Molecular biology labs photograph stained electrophoresis gels every day, many of them on an open UV table in a darkened room.
We want to sell them a benchtop gel documentation system: a UV transilluminator, a dark cabinet, a camera and a tablet in one instrument.

1. Volume: 300 a year.
2. Gels up to 140 x 180 mm and 10 mm thick, each whole in one picture. UV of about 302 nm from below; white and blue light from above, without glare on the gel.
3. The gel is loaded in the open, in front of the instrument. It can then be straightened in place through a front opening at least 150 mm wide and 100 mm high.
4. UV goes out before anything has opened 5 mm, even if one switch contact has welded.
5. Room light of 500 lux leaves no trace in the picture.
6. Three emission filters, unmounted discs of 36 x 2 mm, changed from outside by gloved fingers with under 5 N.
7. C-mount camera and lens. The tablet (258 x 172 x 10 mm, 580 g) comes off without tools and takes a 10 N push.
8. Closed, at most 400 wide, 400 deep and 650 mm high, mains plug aside. Fully open, it stays within a 700 mm bench. Under 20 kg.
9. It doesn't tip when a hand rests 50 N on whatever is open.
10. No pull or push above 30 N; whatever opens stays where it is let go.
11. A 50 ml buffer spill never reaches mains parts. Wiped with water and 70% ethanol.
12. 100 to 240 V by an IEC C14 inlet; rooms of 5 to 40 °C; 10 minutes of UV without softening the gel.
13. The lab changes the tubes itself.

We are a general instrument maker with machining, sheet metal, printing and assembly, and suppliers for moulding, casting, forming, finishing, electronics and catalogue parts.

## Design

**What the gel and the camera ask for**

A 140 x 180 mm gel needs some margin, so the UV window is 160 x 200 mm. Its corners lie 128 mm off the axis. An 8 mm lens with its front glass 386 mm above the gel images the window's long side at about 200 x 8 / 386 = 4.1 mm, which suits a small 5 MP sensor. That distance sets the height: gel at 64 mm above the bench, cabinet roof at 446, camera above the roof under a hood that ends at 561. The loads are small. The hard demands are darkness, UV safety and a wet gel above mains parts.

**A drawer for the gel, a door for the hand**

Loading through a door on to a fixed window is simpler. But the brief wants the gel laid on in the open, not at arm's length inside a cabinet. So the whole lamp box is a drawer. It travels 250 mm on two ball slides, which brings the lid's rear edge just past the closed door, so that the lid can be lifted off for a tube change.

With all feet under the base, some 35 N at the front of the open drawer would lift the rear ones. So two arms of 3 mm steel, welded under the base, carry the front feet 31 mm beyond its front edge. The arms step down 2 mm to clear the drawer front.

The door only has to pass a hand. A top-hung door would have to be held up above that hand, under the tablet. This one drops forward 85° on two low pivots. Two slotted stays stop it, and each is squeezed between nylon washers by a 25 N spring. With friction of 0.2, two stays with two faces each give 4 x 0.2 x 25 = 20 N. From about 20° open the levers are 72 to 87 mm, which gives 1.4 to 1.7 N m, against about 1.4 N m of door weight when level.

**UV that can't follow the opening**

A trailing cable would flex at every loading and leave the open drawer wired to the mains. Instead, a plug on the lamp box enters a finger-proof socket in the bulkhead, its earth pin 3 mm longer than the others. The drawer carries mains only.

The drawer carries one pin and the door two, and each presses an interlock plunger through 2.5 mm. Door and drawer each have one contact in the lamps' live wire and one in the feed of the relay coil. A welded contact therefore leaves the other path working. At the drawer the two contacts are poles of one switch. The door has a switch for each, because a jam in a shared plunger would leave the UV shining on hands and eyes. The foam seals are 6.5 mm thick and squeezed to 4.5, so they follow the first 2 mm of opening.

**An even field under a wet window**

Four 8 W tubes at 302 nm lie at 44 mm pitch over a bright aluminium pan with a ridge between each pair. The UV-pass glass is clamped under a stainless lid between sponge gaskets. This leaves a well of 160 x 200 x 2.2 mm, or 70 ml. The lid's ends stand up 10 mm, so overflow leaves over the side skirts, outside the lamp box. A welded bulkhead separates the bay from the electrics behind it.

A 50 mm fan draws air from the rear panel through the lamp box by two foam-sealed ports, so the camera's chamber needs no vent.

The white and blue top lights sit low on the side walls, at 150 mm. Seen from the lens, their reflections fall about 103 mm off the axis, just past the window's edge at 100.

**Changing filters without letting light in**

A slider with three 36 mm filters would need some 80 mm of stroke and a rod through the cabinet wall. A wheel needs only a shaft. Its axle lies 37 mm from the lens axis, though, and a 48 mm knob beside the 60 mm lens collar needs at least 54 mm. So the knob stands 92 mm from the lens and drives the wheel through 80 and 30 teeth: one 45° click turns the wheel 120°.

A sprung acetal ball falls into dimples in a stainless ring under the knob. Its 3.9 N on a 31° flank at 22 mm radius gives 3.9 x tan 31° x 22 = 52 N mm, and about 75 with friction. A foam ring closes the gap round the lens.

**Holding the tablet**

The tablet leans 18° and stands in a hooked cradle. A sliding clamp hooks over its top edge, and two wing nuts squeeze clamp, cradle and bracket together. A 10 N push at the lower edge bends the 1.9 mm bracket most at its two screws, with 10 x 182 = 1820 N mm; over a section modulus of 73 mm³ that is 25 MPa, where DC01 may yield from 140.

**Processes for 300 a year**

- **Base, cabinet, door, hood and lamp box** are laser-cut and bent DC01 steel, mostly 1.21 mm, welded and powder coated. This needs no dedicated tools. It asks for one thickness per piece, holes clear of bends, and clinched nuts and studs for threads. Edges that hands meet are brushed. The chamber has to be matt black inside, which isn't in the model yet: it is still blue.
- **Side cheeks** are vacuum-formed ABS with 3° draft, which needs only a simple form.
- **The drawer front** is cut from ABS plate.
- **Filter parts** are milled or turned, mostly in anodised aluminium, because bores and gear centres must agree; the gears are hobbed.
- **Seals** are die cut.
- **Bought**: camera, lens, tablet, slides, tubes, ballast, glass, filters, inlet, power supply, fan, switches, magnets and drawer connector.

**Order of assembly**

Weld and coat the boxes. Build the lamp box with its front, pan, tubes and glazed lid. Fit slides, socket and switch to the base, then the rear panel with the electrics. Fit filter drive, lights and door to the cabinet, meshing the wheel at the gear's stop. Screw on the hood with the camera, then the cabinet to the deck, the cheeks, the drawer and last the tablet.

**Check against the brief**

1. Volume: met by the choice of processes; not costed.
2. Gel size: met, window 160 x 200 mm with 25 mm of headroom over the glass. UV: met by the 302 nm tubes. White and blue light: not shown, as the light boards have no LEDs in the model yet. Sensor coverage, evenness and glare: to be tested.
3. Loading and access: met. The frame's opening is 158 mm high, and 190 mm is clear between the stays' guide screws.
4. UV cut-off: met by geometry. The plungers are fully released after 2.5 mm, or 2.9 at the door's top edge. At the door a jammed plunger leaves the other switch working. Foam and one plunger push the door back with 7 N and the second plunger adds about 1, so 20 - 8 = 12 N of the magnet's pull still hold it shut. At the drawer both poles share one plunger, so a jammed plunger isn't covered; the plug still cuts the mains there, as its pins leave the socket within 12 mm. That can be past the 5 mm allowed, so the drawer needs a second switch too.
5. Darkness at 500 lux: to be tested.
6. Filters: met by estimate, 75 N mm or about 3 N at the knob's rim.
7. C-mount and tablet without tools: met. The push is met for strength; the sway is to be tested.
8. Size: met. Closed it is 356 wide, 343 deep over handle and mains switch, and about 575 high over the cable loop; open it is 593 deep. Mass: met, 17.8 kg by estimate.
9. Tipping: met by estimate. With drawer and door both open, the weight of 175 N acts 93 mm behind the front feet, and the handle is 274 mm ahead of them. It takes 175 x 93 / 274 = 59 N there to lift the rear feet. Under 50 N each arm carries about 108 N at 40 mm; over a section modulus of 54 mm³ that is 80 MPa, against the same 140.
10. Forces: met by estimate for the door, 15 N of the 30 allowed. Not shown for the drawer: 40 - 18 = 22 N at the magnet and 6 N in slides and connector make 28 N, too close for an estimate. The pull must be measured, and a weaker magnet fitted if it is over. The drawer stays put by its slides' friction, except in the first few millimetres, where magnet and foam can move it; that miss stays open until the buyer says whether the drawer may pull itself shut there. Whether the door stays put is to be tested, as the brake barely exceeds the weight near the bottom; it needs stronger stay springs.
11. Spill: to be tested. The empty well holds 70 ml, but a full-size gel leaves only about 15, and the rest must run off over the skirts and may wet the slides; where it goes from there has to be worked out before release. Wiping: met on the glass and the bare stainless lid, to be tested on the painted faces.
12. Mains: met by the inlet, supply and ballast. The range of 5 to 40 °C and the gel's temperature: to be tested.
13. Tubes: met, with the drawer out and four lid screws undone; the lid stays on its earth lead. It clears the closed door by only some 0.3 mm, so it is shifted a little forward as it rises.

One more trade-off: the lens can be changed only with the hood lifted.

design.py (build123d, millimetres) builds the pieces and their assembly, and ends with product, the parts list, where each made piece names the folder of its shop programs. Its other words: bodies: what moves as one, the first standing still; joins: how the copies of a body hold; joints: a tree, each at 0 in the pose drawn; after: joints that move first; holds_by: the pair that keeps a setting, or hand, or load; loose: taken away before the rest moves; stops: copies that meet at the end of a range; loops: pins that close a linkage; couples: gears, screws, belts and cables; followers: pushed along until they touch; springs: their two ends; cables: drawn only; order: each copy with the way it comes from, and how far; show: about six seconds of the product at work; comes_out: pulls right out; along: threaded on before the wire is fixed; yearly: how many are made in a year; spec: the ratings, loads, sizes and flows of such a product. Part 1 of 3:

FILE: design.py
"""Gel documentation system: dark cabinet, UV drawer, filter wheel, camera hood and tablet. The front faces +x."""
from math import acos, atan2, cos, degrees, hypot, pi, radians, sin, sqrt, tan

from build123d import *


# Sheet
T, T_HEAVY, T_PAN, BEND, BEND_HEAVY = 1.21, 1.9, 0.76, 1.5, 2
CORNER, SEAM = T + BEND, 0.2
EDGE_BREAK = 0.3  # brushed on the panels whose cut edges a hand meets
FOAM, SEAL_GAP = 6.5, 4.5  # soft open-cell polyurethane, 2 kPa when squeezed to the height of the catch magnets
M3_CLEAR, M4_CLEAR, M3_CLINCH, M4_CLINCH, PILOT, SUNK_D = 3.4, 4.5, 4.2, 5.4, 2.8, 6.8
GROMMET_HOLE, RISER_HOLE, USB_HOLE, VENT, WASHER = 14, 18, 25, (36, 4), 0.5
SIDES = (-1, 1)

# Base and cheeks
REAR, FRONT = -152, 153
HALF = 178  # width
FLOOR, DECK, BASE_FRONT, DECK_LIP = 10, 97, 129, 8
BULKHEAD, BULKHEAD_STEP, TAB, TAB_Y, LAND, PANEL_PLAY = -102, (-122, 25.5), 12, 100, 10, 0.8
PORT, PORT_Y, PORT_Z, PORT_PITCH, BAFFLE_Y = (36, 21), 136, 44, 5.5, -118
SWITCH_HOLE, SWITCH_LONG, SWITCH_BORE, STROKE, STUD_LONG = (12, 18), 18, 7, 2.5, 12
DOCK_HOLE, DOCK_PITCH, DOCK_LONG, SOCKET_LONG = (14, 28), 9, 7, 20
PIN_TIP = SEAL_GAP + T - STUD_LONG
FOOT_ARM, FOOT_ARM_STEP = (20, 174, 36, 3), (120, 126, 2)  # rear, front, width and sheet; start, end and depth of the step
FRONT_FOOT = FLOOR - FOOT_ARM_STEP[2] - FOOT_ARM[3]
CHEEK_TOP, CHEEK_RADIUS = 421, 278
CHEEK_WALL, CHEEK_EDGE, CHEEK_CORNER, CHEEK_GAP, BACKING = 2.5, 4, 6, 0.5, 8
CHEEK_DRAFT = 3

# Cabinet; its welded corners are drawn sharp
SIDE, BACK, ROOF, LINTEL, FOOT = 136, -127, 446, 325, 22
INSIDE = SIDE - T
BROW = [(132, LINTEL), (120, 405, 160), (50, ROOF)]
LEAN = 4.5
FRAME = Pos(BASE_FRONT, 0, DECK) * Rot(0, -LEAN, 0)
FRAME_TOP = (BASE_FRONT - (LINTEL - DECK) * tan(radians(LEAN)), LINTEL)
OPENING_HALF, OPENING_LOW, OPENING_HIGH = 120, 30, 188
LIGHT_Z, LIGHT_BOARD, LIGHT_PITCH = 150, (110, 20), 100  # so low that their mirror images fall outside the window

# Door, measured out from the frame and up along it
DOOR_HALF, DOOR_LOW, DOOR_HIGH, DOOR_FACE, DOOR_PEAK, DOOR_RADIUS = 133.5, 4, 225, 24, 36, 960
DOOR_MID = (DOOR_LOW + DOOR_HIGH) / 2
DOOR_SKIN = [(SEAL_GAP + T, DOOR_LOW), (DOOR_FACE, DOOR_LOW), (DOOR_PEAK, DOOR_MID, DOOR_RADIUS), (DOOR_FACE, DOOR_HIGH), (SEAL_GAP + T, DOOR_HIGH)]
DOOR_CENTRE = DOOR_PEAK - (DOOR_RADIUS + T) / cos(atan2(DOOR_PEAK - DOOR_FACE, DOOR_HIGH - DOOR_MID))
PULL_ANGLE, PULL_D, PULL_NECK, PULL_CONE, PULL_LONG, PULL_ROUND, PULL_THREAD = 4.7, 16, 10, (9, 15), 27, 6, 12
PIVOT, DOOR_SWING, CATCH_HIGH = (16, 11), 85, 199
SHOULDER_D, SHOULDER, GUIDE, SHOULDER_THREAD, SEAT, PIVOT_HOLE = 6, 3, 16, 6, 0.8, 6.3
LUG_EYE, LUG_WIDE, LUG_Y, STAY_WIDE, NYLON, BRAKE_D, BRAKE_WIRE = 11, 18, 115, 15, 1.6, 8.6, 1
LUG_FOOT, STAY_Y, BRAKE_LONG = INSIDE - LUG_Y, LUG_Y - SEAT - NYLON - T_HEAVY / 2, GUIDE - 2 * NYLON - T_HEAVY
STAY_PIN, STAY_GUIDE = (SEAL_GAP - LUG_EYE, 95), (-T - LUG_EYE, 120)

# Hood
HOOD_TOP, SOFFIT, COLUMN, HOOD_CORNER = 561, 540, -36, 13
HOOD_PLAN = [(BACK, -SIDE), (-1, -SIDE, 66), (104, 0, 176), (-1, SIDE, 66), (BACK, SIDE)]

# Camera and filter drive
AXIS, C_MOUNT, C_PITCH, C_LONG = 3, 25.4, 0.794, 4  # C-mount thread 1 in x 32
CAMERA, CAMERA_Z, CAMERA_HIGH, CAMERA_TOP, LENS_D, LENS_LONG = 32, 491, 38, 541, 29, 44
ARM_LONG, ARM_HIGH, ARM_WIDE, ARM_FLANGE, ARM_FLANGE_WIDE = AXIS - CAMERA / 2 - COLUMN, 24, 28, 5, 60
ARM_PITCH, CAMERA_PITCH, ARM_GRIP = 45, 16, 16
LENS_PLATE, LENS_PLATE_CORNER, LENS_PLATE_PITCH, APERTURE = (77, 88, 9), 6, (60, 70), 38
COLLAR_D, COLLAR_FLANGE, COLLAR_NECK, COLLAR_HIGH, COLLAR_BORE, COLLAR_BLEND, COLLAR_SCREW_R = 60, 3, 35, 7, 32, 3, 25
LENS_SEAL_BORE = 26
KNOB_Y, CLICK, MARK_R = -92, 45, 35
KNOB_D, KNOB_HIGH, KNOB_BEVEL, SKIRT, FLUTES, FLUTE_R, FLUTE_DEEP, DOT_R = 48, 12.5, 0.8, 4, 6, 11, 3.5, 16
RING_D, RING_HIGH, RING_BORE, RING_BOSS, RING_LIFT, NOTCH_DEEP, DIMPLE = 44, 7, 20, 26, 0.5, 0.6, 0.85
BLOCK, BLOCK_PITCH, BALL, SPRING_D, SPRING_WIRE, SPRING_LONG = (16, 24, 7), 14, 3.175, 3, 0.4, 10
GEAR_PLATE, GEAR_PLATE_Y = (160, 76, 6.35), -30
MODULE, GEAR_TEETH, PINION_TEETH, GEAR_THICK, BACKLASH = 1, 80, 30, 5, 0.1
BORE, SHAFT_D, SHAFT_HEAD, SHAFT_FLAT, FLAT_LONG, SET_SCREW_Z = 8, 7.96, (12, 1.5), 3.2, 11, 5.5
STOP_R, STOP_D, STOP_SLOT, OVERTRAVEL, KNURL, BOND_LINE = 25, 3, 4, 0.5, 0.08, 0.06
WHEEL_D, WHEEL_THICK, HUB_D, HUB_COLLAR, AXLE, AXLE_THREAD = 118, 4, 14, (20, 2.5), 12, 5
FILTER_D, FILTER_THICK, FILTER_SEAT, FILTER_CLEAR = 36, 2, 36.2, 34  # 36 mm unmounted filters, through which the lens sees the window's corners
WHEEL_Y = KNOB_Y + MODULE * (GEAR_TEETH + PINION_TEETH) / 2
PLATE_Z = ROOF - T - GEAR_PLATE[2]
WHEEL_Z = PLATE_Z - AXLE
GEAR_Z = WHEEL_Z + WHEEL_THICK + HUB_COLLAR[1]
KNOB_Z = ROOF + RING_LIFT + RING_HIGH
SHAFT_LONG = KNOB_Z + KNOB_HIGH - 0.5 - GEAR_Z
BLOCK_X = AXIS - RING_D / 2 - 0.3 - BLOCK[0] / 2
BALL_X, BALL_Z = AXIS - RING_D / 2 + NOTCH_DEEP - BALL / 2, ROOF + BLOCK[2] / 2
SPRING_X = BALL_X - sqrt(BALL ** 2 - (SPRING_D - 2 * SPRING_WIRE) ** 2) / 2 - SPRING_LONG

# Tablet, measured out from the bracket and up along it
TABLET, TABLET_TILT, TABLET_TOP, BRACKET_X = (10, 258, 172), 18, -1, 73
DESK = Pos(BRACKET_X, 0, SOFFIT) * Rot(0, -TABLET_TILT, 0)
BRACKET_HALF, BRACKET_LONG, BRACKET_ROOT, WING_Y, WING_Z = 65, 140, 34, 50, -88
PAD, PAD_GAP, HOOK_WIDE, HOOK_LIP = (170, 60, 4.5), 3, 20, 8
TABLET_BACK = 2 * T + PAD_GAP
HOOK_FRONT = TABLET_BACK + TABLET[0] + T

# Drawer
TRAVEL, SLIDE, SLIDE_Y = 250, (250, 35, 12.7), 135
MEMBERS = [(SLIDE[1], 0, 11.7), (28, 5.5, 11.7), (21, 7.1, SLIDE[2])]  # width, underside and top of the slide's three members
SLIDE_REAR = BASE_FRONT - SLIDE[0]
BOX_REAR, BOX_FRONT, BOX_HALF, LID = BULKHEAD + SEAL_GAP, BASE_FRONT + SEAL_GAP, 163, 66
LID_REAR, LID_FRONT, LID_PLAY, LID_SKIRT, UPSTAND, LEDGES = BOX_REAR + 1, BOX_FRONT - 7, 0.3, 17, 10, (10, 16)
LID_SEAL, LID_GAP, SEAL_WIDE = 3, 2, 6  # closed-cell EPDM sponge, as the window's gaskets are
BOX_Z, RIM = FLOOR + T + SLIDE[2], LID - T - LID_GAP
FASCIA, FASCIA_EDGE, FASCIA_PILOT = (2 * HALF, 85.5, 19), 3, 11
FASCIA_PLACE = Plane((BOX_FRONT, 0, FLOOR + FASCIA[1] / 2), (0, 1, 0), (1, 0, 0)).location
HANDLE_PITCH, HANDLE_ROD, HANDLE_REACH, HANDLE_BEND, HANDLE_THREAD = 96, 8, 28, 12, 8
FASCIA_SCREWS = [(s * 150, 0) for s in SIDES]
LAMP_AT, BEZEL_HOLE, BEZEL_LONG, BEZEL_POCKET = (-128, -16), 8.2, 12, (20, 15)
WINDOW, GLASS, GASKET, GASKET_GAP, SASH, SASH_LIP, SASH_PITCH = (160, 200), 3, 1.5, 1, (179, 236), 8, (74, 222)
SPACER, GEL_Z = GLASS + 2 * GASKET_GAP, LID - T - GASKET_GAP
TUBE_PITCH, TUBE_LONG, TUBE_HIGH, PAN_HALF, PAN_POST, PAN_FLAT, RIDGE = 44, 288.3, 12, 156, 6, 16, 8
TUBE_XS = [AXIS + (k - 1.5) * TUBE_PITCH for k in range(4)]
PAN_Z = BOX_Z + PAN_POST
HOLDER_Y, HOLDER_THICK, HOLDER_PEG = 144.5, 8, (5, 6)
BALLAST_X, BALLAST, BALLAST_PITCH = 102, (28, 200, 21), 212

# Electrics on the rear panel, measured along y and up from its middle
PANEL = Plane((REAR, 0, (FLOOR + DECK) / 2), (0, 1, 0), (1, 0, 0)).location
INLET_AT, INLET_HOLE, SUPPLY_Y, SUPPLY, SUPPLY_THREAD = (146, 8), (28, 48), 72, (78, 51, 28), 3.3
INTAKE_Y, FAN_Y, FAN, FAN_THICK, FAN_PITCH = 11, -147, 50, 10, 40
BOARD_Y, BOARD, BOARD_PITCH, BOARD_CORNER, BOARD_POST, PCB = -63, (104, 64), (95, 55), 2, 8, 1.6
PLUGS = {"supply": (34, 23), "fan": (22, 23), "door sense": (10, 23), "left light": (-21, 23), "right light": (-6, 23), "usb": (-38, 23),
         "drawer sense": (10, 14), "mains": (28, -21), "drawer mains": (13, -21), "door mains": (-2, -21)}
LIGHT_PLUG = -39

# Rocker switch in the mains inlet, measured inward from its pivot
ROCKER_Y, ROCKER_SWING, STEM, STEM_BORE, STEM_SEAT = -16, 22, (5, 6, 14.5), 3.3, 2
CLICK_D, CLICK_WIRE, CLICK_LONG, NOSE_D, NOSE_LONG = 3, 0.4, 8, 3.2, 7
BLADE, BLADE_SLOPE = (10, 6, 0.6), 15
STEM_LEAN, NOSE_REACH = ROCKER_SWING / 2, STEM_SEAT + CLICK_LONG + NOSE_LONG
CREST = ((NOSE_REACH - NOSE_D / 2) * cos(radians(STEM_LEAN + BLADE_SLOPE)) + NOSE_D / 2) / cos(radians(BLADE_SLOPE))
BLADE_DROP = BLADE[0] / 2 * tan(radians(BLADE_SLOPE))
WELL = (STEM[0] * cos(radians(STEM_LEAN)) + 2 * STEM[2] * sin(radians(STEM_LEAN)), STEM[1] + 0.4, CREST + BLADE_DROP + BLADE[2] * cos(radians(BLADE_SLOPE)))

UP, DOWN, FORWARD, REARWARD = (0, 0, 1), (0, 0, -1), (1, 0, 0), (-1, 0, 0)
FLIP = Rot(180, 0, 0)
LOW, HIGH = (Align.CENTER, Align.CENTER, Align.MIN), (Align.CENTER, Align.CENTER, Align.MAX)


def at(x, y, z, way=UP):
    """A place whose z axis points along way: the side of a screw's head."""
    return Plane((x, y, z), z_dir=way).location


def grid(wide, high):
    return [Pos(i * wide / 2, j * high / 2) for i in SIDES for j in SIDES]


def under(places, depth):
    """The same places seen from the far side, depth down."""
    return [place * Pos(0, 0, -depth) * FLIP for place in places]


def swung(point, angle):
    """A point of the door after it has dropped by angle."""
    x, z, a = point[0] - PIVOT[0], point[1] - PIVOT[1], radians(angle)
    return PIVOT[0] + x * cos(a) + z * sin(a), PIVOT[1] - x * sin(a) + z * cos(a)


def stay_reach(angle):
    x, z = swung(STAY_PIN, angle)
    return hypot(STAY_GUIDE[0] - x, STAY_GUIDE[1] - z)


# Places of fasteners and fittings
FEET = [Pos(-127, s * 160, FLOOR) for s in SIDES]
FRONT_FEET = [Pos(160, s * 160, FRONT_FOOT) for s in SIDES]  # so far out that 50 N on the open drawer doesn't tip the instrument
SLIDE_XS, RAIL_XS = (-80, 80), (-45, 90)
SLIDE_SCREWS = [at(x, s * SLIDE_Y, FLOOR, DOWN) for x in SLIDE_XS for s in SIDES]
RAIL_SCREWS = [at(x, s * SLIDE_Y, BOX_Z + T) for x in RAIL_XS for s in SIDES]
PANEL_SCREWS = [at(REAR + 11, s * 100, FLOOR, DOWN) for s in SIDES]
BACK_SCREWS = [at(REAR + 11, s * 100, DECK + T) for s in SIDES]
FOOT_SCREWS = [at(x, s * (SIDE + 15), DECK + T) for x in (-75, 95) for s in SIDES]
CHEEK_POINTS = [(-105, 130), (-105, 385), (50, 315), (85, 130)]
CHEEK_SCREWS = [at(x, s * INSIDE, z, (0, -s, 0)) for s in SIDES for x, z in CHEEK_POINTS]
HOOD_SCREWS = [at(x, s * 105, ROOF - T, DOWN) for x in (BACK + 12, COLUMN - 12) for s in SIDES]
ARM = Plane((COLUMN, 0, CAMERA_Z + ARM_HIGH / 2), (0, 1, 0), FORWARD).location
ARM_SCREWS = [ARM * Pos(s * ARM_PITCH / 2, 0, ARM_FLANGE) for s in SIDES]
CAMERA_SCREWS = [ARM * Pos(s * CAMERA_PITCH / 2, 0, ARM_LONG - ARM_GRIP) * FLIP for s in SIDES]
BRACKET_SCREWS = [at(44, s * 25, SOFFIT - T_HEAVY, DOWN) for s in SIDES]
WING_STUDS = [DESK * at(2 * T, s * WING_Y, WING_Z, REARWARD) for s in SIDES]
PLATE_SCREWS = [Pos(AXIS, 0, ROOF + LENS_PLATE[2]) * place for place in grid(*LENS_PLATE_PITCH)]
COLLAR_HOLES = list(PolarLocations(COLLAR_SCREW_R, 3))
BLOCK_SCREWS = [Pos(BLOCK_X, KNOB_Y + s * BLOCK_PITCH / 2, ROOF + BLOCK[2]) for s in SIDES]
KNOB, WHEEL = Pos(AXIS, KNOB_Y) * Rot(0, 0, -CLICK), Pos(AXIS, WHEEL_Y, WHEEL_Z)
SET_SCREW = at(-KNOB_D / 2, 0, SET_SCREW_Z, REARWARD)
BLOCK_MOUTH = at(-BLOCK[0] / 2, 0, -BLOCK[2] / 2, REARWARD)
FILTER_HOLES = list(PolarLocations(-WHEEL_Y, 3, 90))
PULL = Pos(DOOR_CENTRE, 0, DOOR_MID) * Rot(0, 90 - PULL_ANGLE, 0) * Pos(0, 0, DOOR_RADIUS + T)
PIVOTS = [at(PIVOT[0], s * DOOR_HALF, PIVOT[1], (0, s, 0)) for s in SIDES]
DOOR_LUGS = [FRAME * Plane((SEAL_GAP, s * (STAY_Y - SHOULDER / 2 - SEAT), STAY_PIN[1]), (0, -s, 0), REARWARD).location for s in SIDES]
FRAME_LUGS = [FRAME * Plane((-T, s * LUG_Y, STAY_GUIDE[1]), (0, s, 0), REARWARD).location for s in SIDES]
LUG_SCREWS = [lug * at(0, 0, LUG_EYE, REARWARD) for lug in DOOR_LUGS + FRAME_LUGS]
STAY_WAY = (STAY_GUIDE[0] - STAY_PIN[0], 0, STAY_GUIDE[1] - STAY_PIN[1])
STAYS = [FRAME * Plane((STAY_PIN[0], s * STAY_Y - T_HEAVY / 2, STAY_PIN[1]), STAY_WAY, (0, 1, 0)).location for s in SIDES]
CATCHES = [FRAME * at(0, 0, CATCH_HIGH, FORWARD), at(BULKHEAD, -30, PORT_Z, FORWARD)]
SWITCHES = [base * Plane(point, (0, 0, 1), FORWARD).location  # door, drawer, door
            for base, point in ((FRAME, (0, 45, CATCH_HIGH)), (Pos(), (BULKHEAD, 24, PORT_Z)), (FRAME, (0, -45, CATCH_HIGH)))]
SWITCH_PINS = under(SWITCHES, -SEAL_GAP - T)
SOCKET = Plane((BULKHEAD, -4, PORT_Z), UP, FORWARD).location
DOCK = SOCKET * Pos(0, 0, SEAL_GAP) * FLIP
PORTS = [Plane((BULKHEAD, s * PORT_Y, PORT_Z), (0, 1, 0), FORWARD).location for s in SIDES]
LIGHTS = [Plane((AXIS, s * SIDE, LIGHT_Z), FORWARD, (0, -s, 0)).location for s in SIDES]
LIGHT_HOLES = [Pos(s * LIGHT_PITCH / 2, 0) for s in SIDES]
LIGHT_POSTS = [light * place for light in LIGHTS for place in LIGHT_HOLES]
PAN_POSTS = [Pos(x, s * 95, BOX_Z) for x in TUBE_XS[::3] for s in SIDES]
HOLDERS = [Pos(x, s * HOLDER_Y, PAN_Z + T_PAN) * Rot(0, 0, 90 - 90 * s) for x in TUBE_XS for s in SIDES]
BALLAST_SCREWS = [Pos(BALLAST_X, s * BALLAST_PITCH / 2, BOX_Z + T + 1) for s in SIDES]
LID_SCREWS = [at(x, s * (BOX_HALF + LID_PLAY + T), LID - 11, (0, s, 0)) for x in (-40, 105) for s in SIDES]
WINDOW_STUDS = [Pos(AXIS, 0, LID) * place * FLIP for place in GridLocations(*SASH_PITCH, 3, 2)]
FRONT_SCREWS = under([FASCIA_PLACE * Pos(point) for point in FASCIA_SCREWS], T)
HANDLE_SCREWS = under([FASCIA_PLACE * Pos(s * HANDLE_PITCH / 2, 0) for s in SIDES], T)
LAMP = FASCIA_PLACE * Pos(*LAMP_AT, FASCIA[2])
INLET = PANEL * Pos(INLET_AT) * FLIP
ROCKER = INLET * Pos(0, ROCKER_Y)
CLICK_SEAT = ROCKER * Rot(0, STEM_LEAN, 0) * FLIP * Pos(0, 0, STEM_SEAT)
BOARD_POSTS = [PANEL * Pos(BOARD_Y, 0) * place for place in grid(*BOARD_PITCH)]
FAN_SCREWS = [PANEL * Pos(FAN_Y, 0) * place * FLIP for place in grid(FAN_PITCH, FAN_PITCH)]
SUPPLY_SCREWS = [PANEL * Pos(SUPPLY_Y + s * 27.5, 0) * FLIP for s in SIDES]
EARTH_STUDS = [PANEL * Pos(121, -12), PANEL * Pos(121, 18), at(BULKHEAD, 100, 84, REARWARD), Pos(106, 150, BOX_Z), at(106, 130, LID, DOWN)]
GROMMETS = [at(AXIS, 0, HOOD_TOP), at(AXIS + 4, 32, HOOD_TOP)]
DECK_GROMMET, ROOF_GROMMET, COLUMN_GROMMET = Pos(-114.5, 0, DECK), Pos(-24, 105, ROOF), at(COLUMN, 55, 510, FORWARD)
RISERS, HUB_LEADS = [*((place, 3) for place in PolarLocations(4.8, 5, 198)), (Pos(), 5)], [(Pos(0, s * 2), 3) for s in SIDES]
CABLE_TIE = Pos(58, -3, SOFFIT - T_HEAVY) * Rot(0, 0, -55)


def folded(plane, points, thick=T, bend=BEND):
    """Section of a bent sheet that lies to the left of points; a third number is that corner's inside radius."""
    radii = []
    for a, b, c in zip(points, points[1:], points[2:]):
        left = (b[0] - a[0]) * (c[1] - b[1]) > (b[1] - a[1]) * (c[0] - b[0])
        radii.append((b[2] if len(b) > 2 else bend) + thick * left)
    with BuildSketch(plane) as section:
        with BuildLine():
            FilletPolyline([point[:2] for point in points], radius=radii)
            offset(amount=thick, side=Side.LEFT)
        make_face()
    return section.sketch


def outline(plane, points):
    """A polygon; a third number rounds that corner."""
    with BuildSketch(plane) as shape:
        Polygon([point[:2] for point in points], align=None)
        for x, y, radius in (point for point in points if len(point) > 2):
            fillet(shape.vertices().sort_by_distance((x, y, 0))[0], radius)
    return shape.sketch


def skin(points):
    """The outer radii of a sheet that is folded along points."""
    return [(x, y, (radius[0] if radius else BEND) + T) for x, y, *radius in points]


def holes(places, d, depth=12):
    with Locations(places):
        Hole(d / 2, depth)


def dimples(places):
    """Pits left by a drill's point."""
    with Locations(places):
        Cone(0, DIMPLE * tan(radians(59)), DIMPLE, align=HIGH, mode=Mode.SUBTRACT)


def trim(shape):
    extrude(shape, 600, both=True, mode=Mode.INTERSECT)


def cut_edges(panel):
    """Both rims of a panel's cut faces; round and square holes stay sharp for what is clinched, snapped or welded into them."""
    across = panel.edges().filter_by(lambda edge: abs(edge.length - T) < 0.01)
    cuts = [face.edges() for face in panel.faces() if face.edges() & across and face.area < T * face.outer_wire().length / 2]
    rims = Wire.combine(edge for cut in cuts for edge in cut - across)
    return ShapeList(edge for rim in rims if len({edge.geom_type for edge in rim.edges()}) > 1 for edge in rim.edges())


def turned(points):
    """A solid of revolution about z from (radius, z) points."""
    with BuildPart() as body:
        revolve(outline(Plane.XZ, points), Axis.Z)
    return body.part


# Base
def tab_slots(x, z):
    """They place the bulkhead, and are welded shut with its tabs."""
    with Locations([(x - T / 2, s * TAB_Y, z) for s in SIDES]):
        Box(T + SEAM, TAB + SEAM, 2 * T, mode=Mode.SUBTRACT)


def make_base(brushed=True):
    with BuildPart() as base:
        extrude(folded(Plane.YZ.offset(REAR), [(-HALF, DECK), (-HALF, FLOOR), (HALF, FLOOR), (HALF, DECK)]), BASE_FRONT - CORNER - REAR, FORWARD)
        # Mitred lands for the drawer's seal, notched for the slides
        extrude(folded(Plane.XZ, [(0, FLOOR), (BASE_FRONT, FLOOR), (BASE_FRONT, FLOOR + LAND)]), HALF - CORNER, both=True)
        jamb = folded(Plane.XY.offset(FLOOR + CORNER), [(0, -HALF), (BASE_FRONT, -HALF), (BASE_FRONT, LAND - HALF)])
        for section in (jamb, jamb.mirror(Plane.XZ)):
            extrude(section, DECK - T - FLOOR - CORNER, UP)
        with Locations([Pos(BASE_FRONT, s * HALF, FLOOR) * Rot(s * 45, 0, 0) for s in SIDES]):
            Box(2 * T, SEAM, 4 * LAND, mode=Mode.SUBTRACT)
        with Locations([(BASE_FRONT, s * SLIDE_Y, FLOOR) for s in SIDES]):
            Box(2 * CORNER + 1, SLIDE[1] + 1, 2 * LAND, mode=Mode.SUBTRACT)
        holes(SLIDE_SCREWS + PANEL_SCREWS, M4_CLEAR)
        tab_slots(BULKHEAD_STEP[0], FLOOR)
        if brushed:
            chamfer(cut_edges(base).filter_by(lambda edge: edge.length > 2 * LAND), EDGE_BREAK)  # not at the mitres, which are welded shut
    return base.part


def make_foot_arm():
    """Carries a front foot out beyond the base; it steps down to clear the drawer front."""
    (rear, front, wide, thick), (start, end, deep) = FOOT_ARM, FOOT_ARM_STEP
    with BuildPart() as arm:
        extrude(folded(Plane.XZ, [(front, FLOOR - deep), (end, FLOOR - deep), (start, FLOOR), (rear, FLOOR)], thick, thick), wide / 2, both=True)
        fillet(arm.edges().filter_by(Axis.Z).group_by(Axis.X)[-1], 8)
    return arm.part


def make_deck(brushed=True):
    lip, relief = HALF - LAND - SEAM, BASE_FRONT - CORNER - BEND
    with BuildPart() as deck:
        extrude(folded(Plane.XZ, [(BASE_FRONT, DECK - DECK_LIP), (BASE_FRONT, DECK), (BASE_FRONT - FOOT, DECK)]), lip, both=True)
        with BuildSketch(Plane.XY.offset(DECK)):
            with Locations((REAR, 0)):  # its front corners lie on the base's lands
                Rectangle(BASE_FRONT - REAR - 0.5, 2 * (HALF - T), align=(Align.MIN, Align.CENTER))
            with Locations((BASE_FRONT, 0)):
                Rectangle(2 * (BASE_FRONT - relief), 2 * (lip + BEND), mode=Mode.SUBTRACT)
            with Locations((AXIS, 0)):
                RectangleRounded(200, 2 * OPENING_HALF, 6, mode=Mode.SUBTRACT)
        extrude(amount=-T)
        fillet(deck.edges().filter_by(Axis.Z).filter_by_position(Axis.X, relief - SEAM, relief + SEAM), T / 2)
        holes(BACK_SCREWS, M4_CLEAR)
        holes(FOOT_SCREWS, M4_CLINCH)
        holes([DECK_GROMMET], RISER_HOLE)
        tab_slots(BULKHEAD, DECK)
        if brushed:
            chamfer(cut_edges(deck), EDGE_BREAK)
    return deck.part


def make_bulkhead():
    """Parts the electrics from the dark, wet side; it steps back over the slides."""
    (x, z), y, low, high = BULKHEAD_STEP, HALF - T, FLOOR + T, DECK - T
    with BuildPart() as wall:
        extrude(folded(Plane.XZ, [(x, FLOOR), (x, z), (BULKHEAD, z), (BULKHEAD, DECK)]), y, both=True)
        with BuildSketch(Plane.YZ):
            add(outline(Plane.XY, [(-y, low, BEND), (y, low, BEND), (y, high), (-y, high)]))
            with GridLocations(2 * TAB_Y, 0, 2, 1):
                Rectangle(TAB, 2 * DECK)
        extrude(amount=REAR, mode=Mode.INTERSECT)
        with BuildSketch(*PORTS), GridLocations(0, PORT_PITCH, 1, 4):
            SlotOverall(*VENT)
        extrude(amount=-T, mode=Mode.SUBTRACT)
        for place, size in ((SWITCHES[1], SWITCH_HOLE), (SOCKET, DOCK_HOLE)):
            with Locations(place):
                Box(*size, 10, mode=Mode.SUBTRACT)
        holes(CATCHES[1:], M4_CLINCH)
        holes(EARTH_STUDS[2:3], 4)
    return wall.part


def make_air_baffle():
    """Shuts the fan off from the bay, so that it draws through the lamp box; the notch passes the fan's leads."""
    (x, z), rear, low, high, notch = BULKHEAD_STEP, REAR + T + 0.5, FLOOR + 3, DECK - T, PANEL.position.Z + 13
    with BuildPart() as baffle:
        extrude(outline(Plane.XZ.offset(-BAFFLE_Y), [
            (rear, low, 2), (x - T, low), (x - T, z + T, CORNER), (BULKHEAD - T, z + T, 2), (BULKHEAD - T, high), (rear + FOOT, high), (rear + FOOT, high - 2.5),
            (rear, high - 2.5, 2), (rear, notch + 3), (rear + 5, notch + 3, 2), (rear + 5, notch - 3, 2), (rear, notch - 3)]), T, (0, -1, 0))
    return baffle.part


def make_rear_panel(brushed=True):
    top = DECK - T - PANEL_PLAY
    with BuildPart() as panel:
        extrude(folded(Plane.XZ, [(REAR + FOOT, top), (REAR, top), (REAR, FLOOR + T), (REAR + FOOT, FLOOR + T)]), HALF - T - BEND, both=True)
        with BuildSketch(Plane(PANEL)):
            with Locations(INLET_AT):
                Rectangle(*INLET_HOLE)
            with Locations((INTAKE_Y, 0), (FAN_Y, 0)), GridLocations(0, 6.5, 1, 5):
                SlotOverall(*VENT)
        extrude(amount=T, mode=Mode.SUBTRACT)
        holes(PANEL_SCREWS + BACK_SCREWS, M4_CLINCH)
        holes(BOARD_POSTS, M3_CLINCH)
        holes(EARTH_STUDS[:2], 4)
        holes(SUPPLY_SCREWS + FAN_SCREWS, M3_CLEAR)
        if brushed:
            chamfer(cut_edges(panel), EDGE_BREAK)
    return panel.part


# Cabinet
def make_right_side(brushed=True):
    pivot = (FRAME * Pos(PIVOT[0], 0, PIVOT[1])).position
    ear_low, ear_high, ear_front = pivot.Z - 8, pivot.Z + 8, pivot.X + 8
    edge = [(BASE_FRONT - (z - DECK) * tan(radians(LEAN)), z) for z in (ear_low, ear_high)]
    with BuildPart() as side:
        extrude(folded(Plane.YZ, [(INSIDE, ROOF), (INSIDE, DECK), (SIDE + FOOT, DECK)]), 200, both=True)
        trim(outline(Plane.XZ, [(BACK, DECK), (edge[0][0], DECK), edge[0], (ear_front, ear_low, 7), (ear_front, ear_high, 7), (*edge[1], BEND),
                                (*FRAME_TOP, BEND), BROW[0], *skin([*BROW[1:], (BACK, ROOF)])]))
        holes([FRAME * PIVOTS[1]], PIVOT_HOLE)
        holes(FOOT_SCREWS, M4_CLEAR)
        holes(CHEEK_SCREWS, 4)
        holes(LIGHT_POSTS, M3_CLINCH)
        if brushed:
            chamfer(cut_edges(side), EDGE_BREAK)
    return side.part


def make_left_side(brushed=True):
    return mirror(make_right_side(brushed), Plane.XZ)


MARKS = [Pos(AXIS, KNOB_Y, ROOF) * Rot(0, 0, k * CLICK) * Pos(MARK_R, 0) for k in (-1, 0, 1)]
MARK_D, MARK_DEEP = 4, 0.3


def make_wrap(brushed=True):
    """Brow, roof and back of the cabinet."""
    with BuildPart() as wrap:
        extrude(folded(Plane.XZ, [*BROW, (BACK, ROOF), (BACK, DECK + T), (BACK - FOOT, DECK + T)]), INSIDE, both=True)
        holes([Pos(AXIS, 0, ROOF)], APERTURE)
        holes([Pos(AXIS, KNOB_Y, ROOF)], RING_BOSS + 1)
        holes(PLATE_SCREWS + BLOCK_SCREWS, M3_CLEAR)
        holes(HOOD_SCREWS + BACK_SCREWS, M4_CLEAR)
        holes([ROOF_GROMMET], GROMMET_HOLE)
        with BuildSketch(*MARKS):
            Circle(MARK_D / 2 + 0.2)
            Circle(MARK_D / 2 - 0.2, mode=Mode.SUBTRACT)
        extrude(amount=-MARK_DEEP, mode=Mode.SUBTRACT)
        if brushed:
            chamfer(cut_edges(wrap), EDGE_BREAK)
    return wrap.part


def make_door_frame():
    with BuildPart() as frame:
        extrude(folded(Plane.XZ, [(BASE_FRONT - FOOT, DECK), (BASE_FRONT, DECK), FRAME_TOP, (BROW[0][0] - 1.5, LINTEL)]), INSIDE, both=True)
        with Locations(FRAME * Pos(0, 0, (OPENING_LOW + OPENING_HIGH) / 2)):
            Box(10, 2 * OPENING_HALF, OPENING_HIGH - OPENING_LOW, mode=Mode.SUBTRACT)
        fillet([edge for edge in frame.edges() if abs(abs(edge.center().Y) - OPENING_HALF) < 0.1 and edge.length < 2], 6)
        with Locations(SWITCHES[::2]):
            Box(*SWITCH_HOLE, 10, mode=Mode.SUBTRACT)
        holes(CATCHES[:1], M4_CLINCH)
    return frame.part


def cheek_outline(inset):
    """The cheek seen from the side, running on below the deck."""
    low, top = DECK - 20, CHEEK_TOP - inset
    return outline(Plane.XY, [(REAR + inset, low), (FRONT - inset, low), (FRONT - inset, top, CHEEK_RADIUS - inset), (REAR + inset, top, CHEEK_CORNER - inset)])


def cheek_body(inset):
    with BuildPart() as body:
        extrude(cheek_outline(inset), HALF - SIDE - inset, UP)
        draft(body.faces().sort_by(Axis.Z)[1:-1], Plane.XY, CHEEK_DRAFT)
        fillet(body.edges().group_by(Axis.Z)[-1], CHEEK_EDGE - inset)
    return body.part


def make_left_cheek():
    with BuildPart() as cheek:
        add(cheek_body(0))
        add(cheek_body(CHEEK_WALL), mode=Mode.SUBTRACT)
        split(bisect_by=Plane((0, DECK + CHEEK_GAP, 0), z_dir=(0, 1, 0)))
        split(bisect_by=Plane.XY.offset(CHEEK_GAP))
    return cheek.part


def make_right_cheek():
    return mirror(make_left_cheek(), Plane.XZ)


def make_cheek_backing():
    with BuildPart() as backing:
        with BuildSketch():
            add(cheek_outline(CHEEK_WALL + BACKING * tan(radians(CHEEK_DRAFT))))
            split(bisect_by=Plane((0, DECK + 4, 0), z_dir=(0, 1, 0)))
            with Locations((FRONT, DECK)):  # clears the door's pivot
                RectangleRounded(32, 40, 4, mode=Mode.SUBTRACT)
            with Locations((-40, 245)):
                RectangleRounded(130, 170, 20, mode=Mode.SUBTRACT)
        extrude(amount=BACKING)
        holes([Pos(point) for point in CHEEK_POINTS], PILOT)
    return backing.part


# Door
def make_door_skin():
    with BuildPart() as door:
        extrude(folded(Plane.XZ, DOOR_SKIN), DOOR_HALF - T, both=True)
        y = DOOR_HALF - T
        trim(outline(Plane.XY, [(SEAL_GAP + T, -y, BEND), (DOOR_PEAK, -y), (DOOR_PEAK, y), (SEAL_GAP + T, y, BEND)]))
        holes([PULL], 4)
    return door.part


def make_door_liner(brushed=True):
    with BuildPart() as liner:
        extrude(folded(Plane.XY, [(DOOR_PEAK, DOOR_HALF), (SEAL_GAP, DOOR_HALF), (SEAL_GAP, -DOOR_HALF), (DOOR_PEAK, -DOOR_HALF)]), DOOR_HIGH, UP)
        trim(outline(Plane.XZ, [(0, DOOR_LOW), *skin(DOOR_SKIN[1:4]), (0, DOOR_HIGH)]))
        holes(PIVOTS, M4_CLINCH)
        holes([FRAME.inverse() * place for place in SWITCH_PINS[::2]], 4)
        if brushed:
            chamfer(cut_edges(liner), EDGE_BREAK)
    return liner.part


def make_door_seal():
    with BuildPart() as seal:
        with BuildSketch():
            with Locations((0, 122.5)):
                RectangleRounded(2 * DOOR_HALF + 2, 201, 2)
                RectangleRounded(2 * DOOR_HALF - 16, 189, 3, mode=Mode.SUBTRACT)
        extrude(amount=FOAM)
    return seal.part


def make_door_knob():
    with BuildPart() as knob:
        r, neck = PULL_D / 2, PULL_NECK / 2
        add(turned([(0, 0), (neck, 0), (neck, PULL_CONE[0]), (r, PULL_CONE[1]), (r, PULL_LONG, PULL_ROUND), (0, PULL_LONG)]))
        holes([Pos()], 4, PULL_THREAD)
        holes([Pos()], 3.3, PULL_THREAD + 3)
    return knob.part


def make_stay_lug():
    with BuildPart() as lug:
        extrude(folded(Plane.XZ, [(0, LUG_EYE + 7), (0, 0), (LUG_FOOT, 0)], T_HEAVY, BEND_HEAVY), LUG_WIDE / 2, both=True)
        trim(outline(Plane.YZ, [(-LUG_WIDE / 2, 0), (LUG_WIDE / 2, 0), (LUG_WIDE / 2, LUG_EYE + 7, 4), (-LUG_WIDE / 2, LUG_EYE + 7, 4)]))
        holes([at(0, 0, LUG_EYE, FORWARD)], M4_CLINCH)
    return lug.part


def make_door_stay():
    near, far = stay_reach(0) - 2, stay_reach(DOOR_SWING) - (PIVOT_HOLE - SHOULDER_D) / 2
    with BuildPart() as stay:
        with BuildSketch():
            SlotCenterPoint((far / 2, 0), (far, 0), STAY_WIDE)
            SlotCenterPoint(((near + far) / 2, 0), (far, 0), PIVOT_HOLE, mode=Mode.SUBTRACT)
            Circle(PIVOT_HOLE / 2, mode=Mode.SUBTRACT)
        extrude(amount=T_HEAVY)
    return stay.part


# Hood
def hood_room():
    """The plan inside the hood's band."""
    return offset(outline(Plane.XY, [(REAR, -SIDE), *skin(HOOD_PLAN[1:4]), (REAR, SIDE)]), -T)


def make_hood_band(brushed=True):
    """Both sides of the column, and the rim of the roof."""
    with BuildPart() as band:
        extrude(folded(Plane.XY.offset(ROOF), HOOD_PLAN), HOOD_TOP - ROOF, UP)
        trim(outline(Plane.XZ, [(BACK, ROOF + T, BEND), (COLUMN, ROOF + T, BEND), (COLUMN, SOFFIT), (FRONT, SOFFIT), (FRONT, HOOD_TOP), (BACK, HOOD_TOP, HOOD_CORNER + T)]))
        if brushed:
            chamfer(cut_edges(band), EDGE_BREAK)
    return band.part


def make_hood_top():
    room = hood_room()
    with BuildPart() as top:
        extrude(folded(Plane.XZ, [(FRONT, HOOD_TOP), (BACK, HOOD_TOP, HOOD_CORNER), (BACK, ROOF), (BACK + FOOT, ROOF)]), INSIDE, both=True)
        trim(room)
        holes(HOOD_SCREWS, M4_CLINCH)
        holes(GROMMETS, USB_HOLE)
    return top.part


def make_hood_soffit():
    """Front of the column, and the underside of the roof."""
    room = hood_room()
    with BuildPart() as soffit:
        extrude(folded(Plane.XZ, [(COLUMN - FOOT, ROOF), (COLUMN, ROOF), (COLUMN, SOFFIT), (FRONT, SOFFIT)], T_HEAVY, BEND_HEAVY), INSIDE, both=True)
        trim(room)
        holes(HOOD_SCREWS + ARM_SCREWS + BRACKET_SCREWS, M4_CLINCH)
        holes([Pos(AXIS, 0, SOFFIT)], 28)
        holes([COLUMN_GROMMET], USB_HOLE)
    return soffit.part


def make_camera_arm():
    with BuildPart() as arm:
        with BuildSketch():
            RectangleRounded(ARM_FLANGE_WIDE, ARM_HIGH, 2)
        extrude(amount=ARM_FLANGE)
        with BuildSketch():
            Rectangle(ARM_WIDE, ARM_HIGH)
        extrude(amount=ARM_LONG)
        holes([ARM.inverse() * place for place in ARM_SCREWS], M4_CLEAR)
        with Locations([Pos(s * CAMERA_PITCH / 2, 0) * FLIP for s in SIDES]):
            CounterBoreHole(M3_CLEAR / 2, 3.25, ARM_LONG - ARM_GRIP)
    return arm.part


# Filter drive
def make_lens_plate():
    with BuildPart() as plate:
        Box(*LENS_PLATE, align=HIGH)
        chamfer(plate.edges().filter_by(Axis.Z), LENS_PLATE_CORNER)
        Hole(APERTURE / 2)
        with Locations(grid(*LENS_PLATE_PITCH)):
            CounterSinkHole(M3_CLEAR / 2, SUNK_D / 2, counter_sink_angle=90)
        holes(COLLAR_HOLES, 3)
    return plate.part


def make_lens_collar():
    r, neck, bore = COLLAR_D / 2, COLLAR_NECK / 2, COLLAR_BORE / 2
    with BuildPart() as collar:
        add(turned([(bore, 0), (r, 0), (r, COLLAR_FLANGE), (neck, COLLAR_FLANGE, COLLAR_BLEND), (neck, COLLAR_HIGH), (bore, COLLAR_HIGH)]))
        holes(COLLAR_HOLES, M3_CLEAR)
    return collar.part


def make_lens_seal():
    with BuildPart() as seal:
        with BuildSketch():
            Circle(APERTURE / 2)
            Circle(LENS_SEAL_BORE / 2, mode=Mode.SUBTRACT)
        extrude(amount=-FOAM)
    return seal.part


def flutes():
    with BuildSketch() as cuts, PolarLocations(KNOB_D / 2 - FLUTE_DEEP + FLUTE_R, FLUTES, 180 / FLUTES):
        Circle(FLUTE_R)
    return cuts.sketch


def make_filter_knob():
    r, spigot = KNOB_D / 2, (RING_BORE - BOND_LINE) / 2
    with BuildPart() as knob:
        add(turned([(BORE / 2, -RING_HIGH), (spigot - 0.5, -RING_HIGH), (spigot, 0.5 - RING_HIGH), (spigot, 0), (r, 0),
                    (r, KNOB_HIGH - KNOB_BEVEL), (r - KNOB_BEVEL, KNOB_HIGH), (BORE / 2, KNOB_HIGH)]))
        extrude(Pos(0, 0, SKIRT) * flutes(), KNOB_HIGH, mode=Mode.SUBTRACT)
        dimples([Pos(DOT_R, 0, KNOB_HIGH)])
        holes([SET_SCREW], 4, r)
        holes([SET_SCREW], 4.2, 10)
    return knob.part


NOTCHES = [Rot(0, 0, k * CLICK) * at(-RING_D / 2, 0, BALL_Z - KNOB_Z, REARWARD) for k in (-1, 0, 1)]


def make_detent_ring():
    r, boss, low = RING_D / 2, RING_BOSS / 2, -RING_HIGH - RING_LIFT - T
    with BuildPart() as ring:
        add(turned([(RING_BORE / 2, low), (boss, low), (boss, -RING_HIGH), (r, -RING_HIGH), (r, 0), (RING_BORE / 2, 0)]))
        dimples(NOTCHES)
    return ring.part


def make_detent_block():
    with BuildPart() as block:
        Box(*BLOCK, align=HIGH)
        fillet(block.edges().filter_by(Axis.Z), 1)
        holes([Pos(0, s * BLOCK_PITCH / 2) for s in SIDES], M3_CLEAR)
        holes([BLOCK_MOUTH], 3.3, BLOCK[0])
        holes([BLOCK_MOUTH], 4, 6)
    return block.part


STOP_PIN = Pos(AXIS + STOP_R, KNOB_Y)
GEAR_SEAT = Pos(AXIS, GEAR_PLATE_Y, ROOF - T) * Rot(0, 0, 90)


def on_gear_plate(*places):
    """Where the upright axes of places meet the top of the gear plate."""
    return [GEAR_SEAT.inverse() * Pos(place.position.X, place.position.Y, ROOF - T) for place in places]


def make_gear_plate():
    with BuildPart() as plate:
        with BuildSketch():
            RectangleRounded(*GEAR_PLATE[:2], 4)
        extrude(amount=-GEAR_PLATE[2])
        holes(on_gear_plate(Pos(AXIS, 0)), APERTURE)
        holes(on_gear_plate(KNOB), BORE)
        holes(on_gear_plate(WHEEL), 4)
        holes(on_gear_plate(STOP_PIN), STOP_D - 0.02)
        holes(on_gear_plate(*PLATE_SCREWS, *BLOCK_SCREWS), 3)
    return plate.part


def make_knob_shaft():
    head, knurl, r = SHAFT_HEAD[0] / 2, (BORE + KNURL) / 2, SHAFT_D / 2
    with BuildPart() as shaft:
        add(turned([(0, -SHAFT_HEAD[1]), (head, -SHAFT_HEAD[1]), (head, 0), (knurl, 0), (knurl, GEAR_THICK - 0.5), (r, GEAR_THICK),
                    (r, SHAFT_LONG - 0.5), (r - 0.5, SHAFT_LONG), (0, SHAFT_LONG)]))
        with Locations((-SHAFT_FLAT, 0, SHAFT_LONG)):
            Box(BORE, BORE, 2 * FLAT_LONG, align=(Align.MAX, Align.CENTER, Align.CENTER), mode=Mode.SUBTRACT)
    return shaft.part


def spur(teeth):
    """Involute teeth of 20 degrees, the first on +x."""
    pitch, pressure = MODULE * teeth / 2, radians(20)
    base, root, tip = pitch * cos(pressure), pitch - 1.25 * MODULE, pitch + MODULE

    def flank(r, side, middle):
        roll = acos(min(base / r, 1))
        angle = middle + side * ((pi * MODULE / 2 - BACKLASH) / (2 * pitch) + tan(pressure) - pressure - tan(roll) + roll)
        return r * cos(angle), r * sin(angle)

    with BuildSketch() as wheel:
        with BuildLine():
            for k in range(teeth):
                middle, after = 2 * pi * k / teeth, 2 * pi * (k + 1) / teeth
                for side in SIDES:
                    ThreePointArc([flank(r, side, middle) for r in (root, pitch, tip)])
                Line(flank(tip, -1, middle), flank(tip, 1, middle))
                Line(flank(root, 1, middle), flank(root, -1, after))
        make_face()
    return wheel.sketch


def stop_slot():
    spare = degrees((STOP_SLOT - STOP_D) / 2 / STOP_R) - OVERTRAVEL
    with BuildSketch() as slot:
        with BuildLine(mode=Mode.PRIVATE):
            arc = CenterArc((0, 0), STOP_R, spare - 2 * CLICK, 2 * CLICK - 2 * spare)
        SlotArc(arc, STOP_SLOT)
    return slot.sketch


def make_drive_gear():
    with BuildPart() as gear:
        extrude(spur(GEAR_TEETH), GEAR_THICK, UP)
        Hole(BORE / 2)
        extrude(stop_slot(), GEAR_THICK, UP, mode=Mode.SUBTRACT)
    return gear.part


def make_pinion():
    hub, collar, top = (HUB_D + KNURL) / 2, HUB_COLLAR[0] / 2, WHEEL_THICK + HUB_COLLAR[1]
    with BuildPart() as pinion:
        add(turned([(0, 0), (hub - 0.5, 0), (hub, 0.5), (hub, WHEEL_THICK), (collar, WHEEL_THICK), (collar, top), (0, top)]))
        extrude(Pos(0, 0, top) * spur(PINION_TEETH), GEAR_THICK, UP)
        Hole(SHOULDER_D / 2)
    return pinion.part


def make_filter_wheel():
    with BuildPart() as wheel:
        Cylinder(WHEEL_D / 2, WHEEL_THICK, align=LOW)
        Hole(HUB_D / 2)
        with Locations((0, 0, WHEEL_THICK)), Locations(FILTER_HOLES):
            CounterBoreHole(FILTER_CLEAR / 2, FILTER_SEAT / 2, FILTER_THICK)
    return wheel.part


# Tablet holder
def make_tablet_bracket():
    end = (DESK * Pos(0, 0, -BRACKET_LONG)).position
    with BuildPart() as bracket:
        extrude(folded(Plane.XZ, [(end.X, end.Z), (BRACKET_X, SOFFIT), (BRACKET_ROOT, SOFFIT)], T_HEAVY, BEND_HEAVY), BRACKET_HALF, both=True)
        fillet([edge for edge in bracket.edges().filter_by(GeomType.LINE) if edge.length < 2], 5)
        holes(BRACKET_SCREWS + WING_STUDS, M4_CLEAR)
        with BuildSketch(Plane(DESK * Plane.YZ.location)), Locations((0, -115)):
            RectangleRounded(70, 30, 5)
        extrude(amount=-T_HEAVY, mode=Mode.SUBTRACT)
    return bracket.part


def hooked(half, hook_y, end, root, tip):
    """A plate from end to root, with two hooks that run on to tip."""
    a, b = hook_y + HOOK_WIDE / 2, hook_y - HOOK_WIDE / 2
    right = [(half, end, 5), (half, root, 2), (a, root, 2), (a, tip), (b, tip), (b, root, 2)]
    return outline(Plane.YZ, right + [(-y, *rest) for y, *rest in reversed(right)])


def make_tablet_clamp():
    top = TABLET_TOP + T
    with BuildPart() as clamp:
        extrude(folded(Plane.XZ, [(HOOK_FRONT, top - HOOK_LIP), (HOOK_FRONT, top), (0, top), (0, WING_Z - 20)]), BRACKET_HALF, both=True)
        trim(hooked(BRACKET_HALF, WING_Y - 5, WING_Z - 20, -20, 10))
        with BuildSketch(Plane.YZ), Locations([(s * WING_Y, WING_Z) for s in SIDES]):
            SlotOverall(20, M4_CLEAR, rotation=90)
        extrude(amount=T, mode=Mode.SUBTRACT)
    return clamp.part

def make_tablet_cradle(brushed=True):
    low = TABLET_TOP - TABLET[2] - T
    with BuildPart() as cradle:
        extrude(folded(Plane.XZ, [(T, -45), (T, low), (HOOK_FRONT, low), (HOOK_FRONT, low + HOOK_LIP)]), 100, both=True)
        trim(hooked(100, 82, -45, low + 22, low - 10))
        y = TABLET[1] / 2 + T + 0.45
        extrude(folded(Plane.XY.offset(-120), [(HOOK_FRONT - 4, y), (T, y), (T, -y), (HOOK_FRONT - 4, -y)]), HOOK_WIDE / 2, both=True)
        fillet(cradle.edges().filter_by(Axis.X).filter_by(lambda edge: edge.is_interior), BEND)
        if brushed:
            chamfer(cut_edges(cradle), EDGE_BREAK)
        holes([DESK.inverse() * place for place in WING_STUDS], 4)
    return cradle.part


def make_tablet_pad():
    with BuildPart() as pad:
        with BuildSketch():
            RectangleRounded(*PAD[:2], 4)
        extrude(amount=PAD[2])
    return pad.part


# Drawer
def make_lamp_box():
    """A pan with welded corners; the ledges of its end walls carry the lid's seals."""
    ends = folded(Plane.XZ, [(BOX_REAR + LEDGES[0], RIM), (BOX_REAR, RIM), (BOX_REAR, BOX_Z), (BOX_FRONT, BOX_Z), (BOX_FRONT, RIM), (BOX_FRONT - LEDGES[1], RIM)])
    sides = folded(Plane.YZ.offset((BOX_FRONT + BOX_REAR) / 2), [(-BOX_HALF, RIM), (-BOX_HALF, BOX_Z), (BOX_HALF, BOX_Z), (BOX_HALF, RIM)])
    with BuildPart() as box:
        for section, half in ((ends, BOX_HALF), (sides, (BOX_FRONT - BOX_REAR) / 2)):
            extrude(section, half - CORNER, both=True)
            extrude(section.split(Plane.XY.offset(BOX_Z + CORNER + 0.5)), half - T - SEAM, both=True)
        holes(RAIL_SCREWS + HANDLE_SCREWS, M4_CLEAR)
        holes(PAN_POSTS + BALLAST_SCREWS + LID_SCREWS, M3_CLINCH)
        holes([*FRONT_SCREWS, EARTH_STUDS[3], SWITCH_PINS[1]], 4)
        holes([LAMP], GROMMET_HOLE, FASCIA[2] + 3)
        with BuildSketch(*PORTS):
            RectangleRounded(*PORT, 2)
        with BuildSketch(SOCKET):
            Rectangle(*DOCK_HOLE)
        extrude(amount=SEAL_GAP + T, mode=Mode.SUBTRACT)
    return box.part


def make_lamp_lid():
    """Its ends stand up, so that what the window's well doesn't hold runs off over the skirts, outside the box."""
    y, low, high = BOX_HALF + LID_PLAY + T, LID - LID_SKIRT, LID + UPSTAND
    with BuildPart() as lid:
        extrude(folded(Plane.YZ.offset(LID_REAR + CORNER), [(y, low), (y, LID), (-y, LID), (-y, low)]), LID_FRONT - LID_REAR - 2 * CORNER, FORWARD)
        extrude(folded(Plane.XZ, [(LID_REAR, high), (LID_REAR, LID - T), (LID_FRONT, LID - T), (LID_FRONT, high)]), y - CORNER, both=True)
        with BuildSketch(Plane.XY.offset(LID)), Locations((AXIS, 0)):
            RectangleRounded(*WINDOW, 3)
        extrude(amount=-T, mode=Mode.SUBTRACT)
        holes(LID_SCREWS, M3_CLEAR)
        holes(EARTH_STUDS[4:], 4)
        holes(WINDOW_STUDS, 3)
    return lid.part


def make_window_frame():
    x = SASH[0] / 2
    with BuildPart() as frame:
        extrude(folded(Plane.XZ, [(x, -SASH_LIP), (x, 0), (-x, 0), (-x, -SASH_LIP)]), SASH[1] / 2, both=True)
        with BuildSketch():
            RectangleRounded(*WINDOW, 3)
        extrude(amount=-T, mode=Mode.SUBTRACT)
        with GridLocations(*SASH_PITCH, 3, 2):
            Hole(M3_CLEAR / 2)
    return frame.part


def sealing_ring(opening, thick):
    with BuildPart() as ring:
        with BuildSketch():
            RectangleRounded(*(size + 2 * SEAL_WIDE for size in opening), 3)
            RectangleRounded(*opening, 3, mode=Mode.SUBTRACT)
        extrude(amount=thick)
    return ring.part


def make_window_gasket():
    return sealing_ring(WINDOW, GASKET)


def make_port_seal():
    return sealing_ring(PORT, FOAM)


def make_lid_seal():
    with BuildPart() as seal:
        with BuildSketch():
            RectangleRounded(SEAL_WIDE, 2 * BOX_HALF, 1)
        extrude(amount=LID_SEAL)
    return seal.part


def make_reflector():
    troughs = [point for x in TUBE_XS for point in ((x - TUBE_PITCH / 2, PAN_Z + RIDGE), (x - PAN_FLAT / 2, PAN_Z), (x + PAN_FLAT / 2, PAN_Z))]
    wings = [(x + s * 20, PAN_Z + 26) for s, x in zip(SIDES, TUBE_XS[::3])]
    with BuildPart() as pan:
        extrude(folded(Plane.XZ, [wings[0], *troughs[1:], wings[1]], T_PAN, 1), PAN_HALF, both=True)
        holes(PAN_POSTS, M3_CLEAR, 15)
        with Locations([holder * Pos(0, HOLDER_THICK / 2) for holder in HOLDERS]):
            Box(*HOLDER_PEG, 4, mode=Mode.SUBTRACT)
    return pan.part


def make_drawer_front():
    with BuildPart() as front:
        with BuildSketch():
            RectangleRounded(*FASCIA[:2], FASCIA_EDGE + 0.5)
        extrude(amount=FASCIA[2])
        fillet(front.edges().group_by(Axis.Z)[-1], FASCIA_EDGE)
        holes([Pos(s * HANDLE_PITCH / 2, 0) for s in SIDES], M4_CLEAR, FASCIA[2])
        holes([Pos(LAMP_AT)], BEZEL_HOLE, FASCIA[2])
        holes([Pos(LAMP_AT)], *BEZEL_POCKET)
        holes([Pos(point) for point in FASCIA_SCREWS], PILOT, FASCIA_PILOT)
    return front.part


def make_drawer_seal():
    with BuildPart() as seal:
        with BuildSketch():
            RectangleRounded(*FASCIA[:2], FASCIA_EDGE + 0.5)
            with Locations((0, -1)):
                RectangleRounded(2 * BOX_HALF + 6, 62, 2, mode=Mode.SUBTRACT)
        extrude(amount=-FOAM)
    return seal.part


def make_drawer_handle():
    x = HANDLE_PITCH / 2
    with BuildPart() as handle:
        with BuildLine(Plane.XZ):
            FilletPolyline((-x, 0), (-x, HANDLE_REACH), (x, HANDLE_REACH), (x, 0), radius=HANDLE_BEND)
        with BuildSketch(), Locations((-x, 0)):
            Circle(HANDLE_ROD / 2)
        sweep()
        for d, depth in ((4, HANDLE_THREAD), (3.3, HANDLE_THREAD + 3)):
            holes([Pos(s * x, 0) for s in SIDES], d, depth)
    return handle.part


# Circuit boards
def make_control_board():
    with BuildPart() as board:
        with BuildSketch():
            RectangleRounded(*BOARD, BOARD_CORNER)
        extrude(amount=PCB)
        holes(grid(*BOARD_PITCH), 3.2)
    return board.part


def make_light_board():
    with BuildPart() as board:
        with BuildSketch():
            RectangleRounded(*LIGHT_BOARD, BOARD_CORNER)
        extrude(amount=PCB)
        holes(LIGHT_HOLES, 3.2)
    return board.part


# Standard parts
def socketed(points, key):
    """A screw with a hexagon socket in its upper end."""
    with BuildPart() as screw:
        add(turned(points))
        with BuildSketch(Plane.XY.offset(points[-1][1])):
            RegularPolygon(key / 2, 6, major_radius=False)
        extrude(amount=-0.5 * key, mode=Mode.SUBTRACT)
    return screw.part


def shank(d, length):
    return [(0, -length), (0.39 * d, -length), (d / 2, 0.12 * d - length)]


def make_button_screw(d, length):
    return socketed([*shank(d, length), (d / 2, 0), (0.95 * d, 0), (0.95 * d, 0.25 * d, 0.2 * d), (0.4 * d, 0.55 * d), (0, 0.55 * d)], {3: 2, 4: 2.5}[d])


def make_cap_screw(d, length):
    head = {3: 2.75, 4: 3.5}[d]
    return socketed([*shank(d, length), (d / 2, 0), (head, 0), (head, d, 0.3), (0, d)], {3: 2.5, 4: 3}[d])


def make_sunk_screw():
    return socketed([*shank(3, 16), (1.5, -1.86), (3.36, 0), (0, 0)], 2)
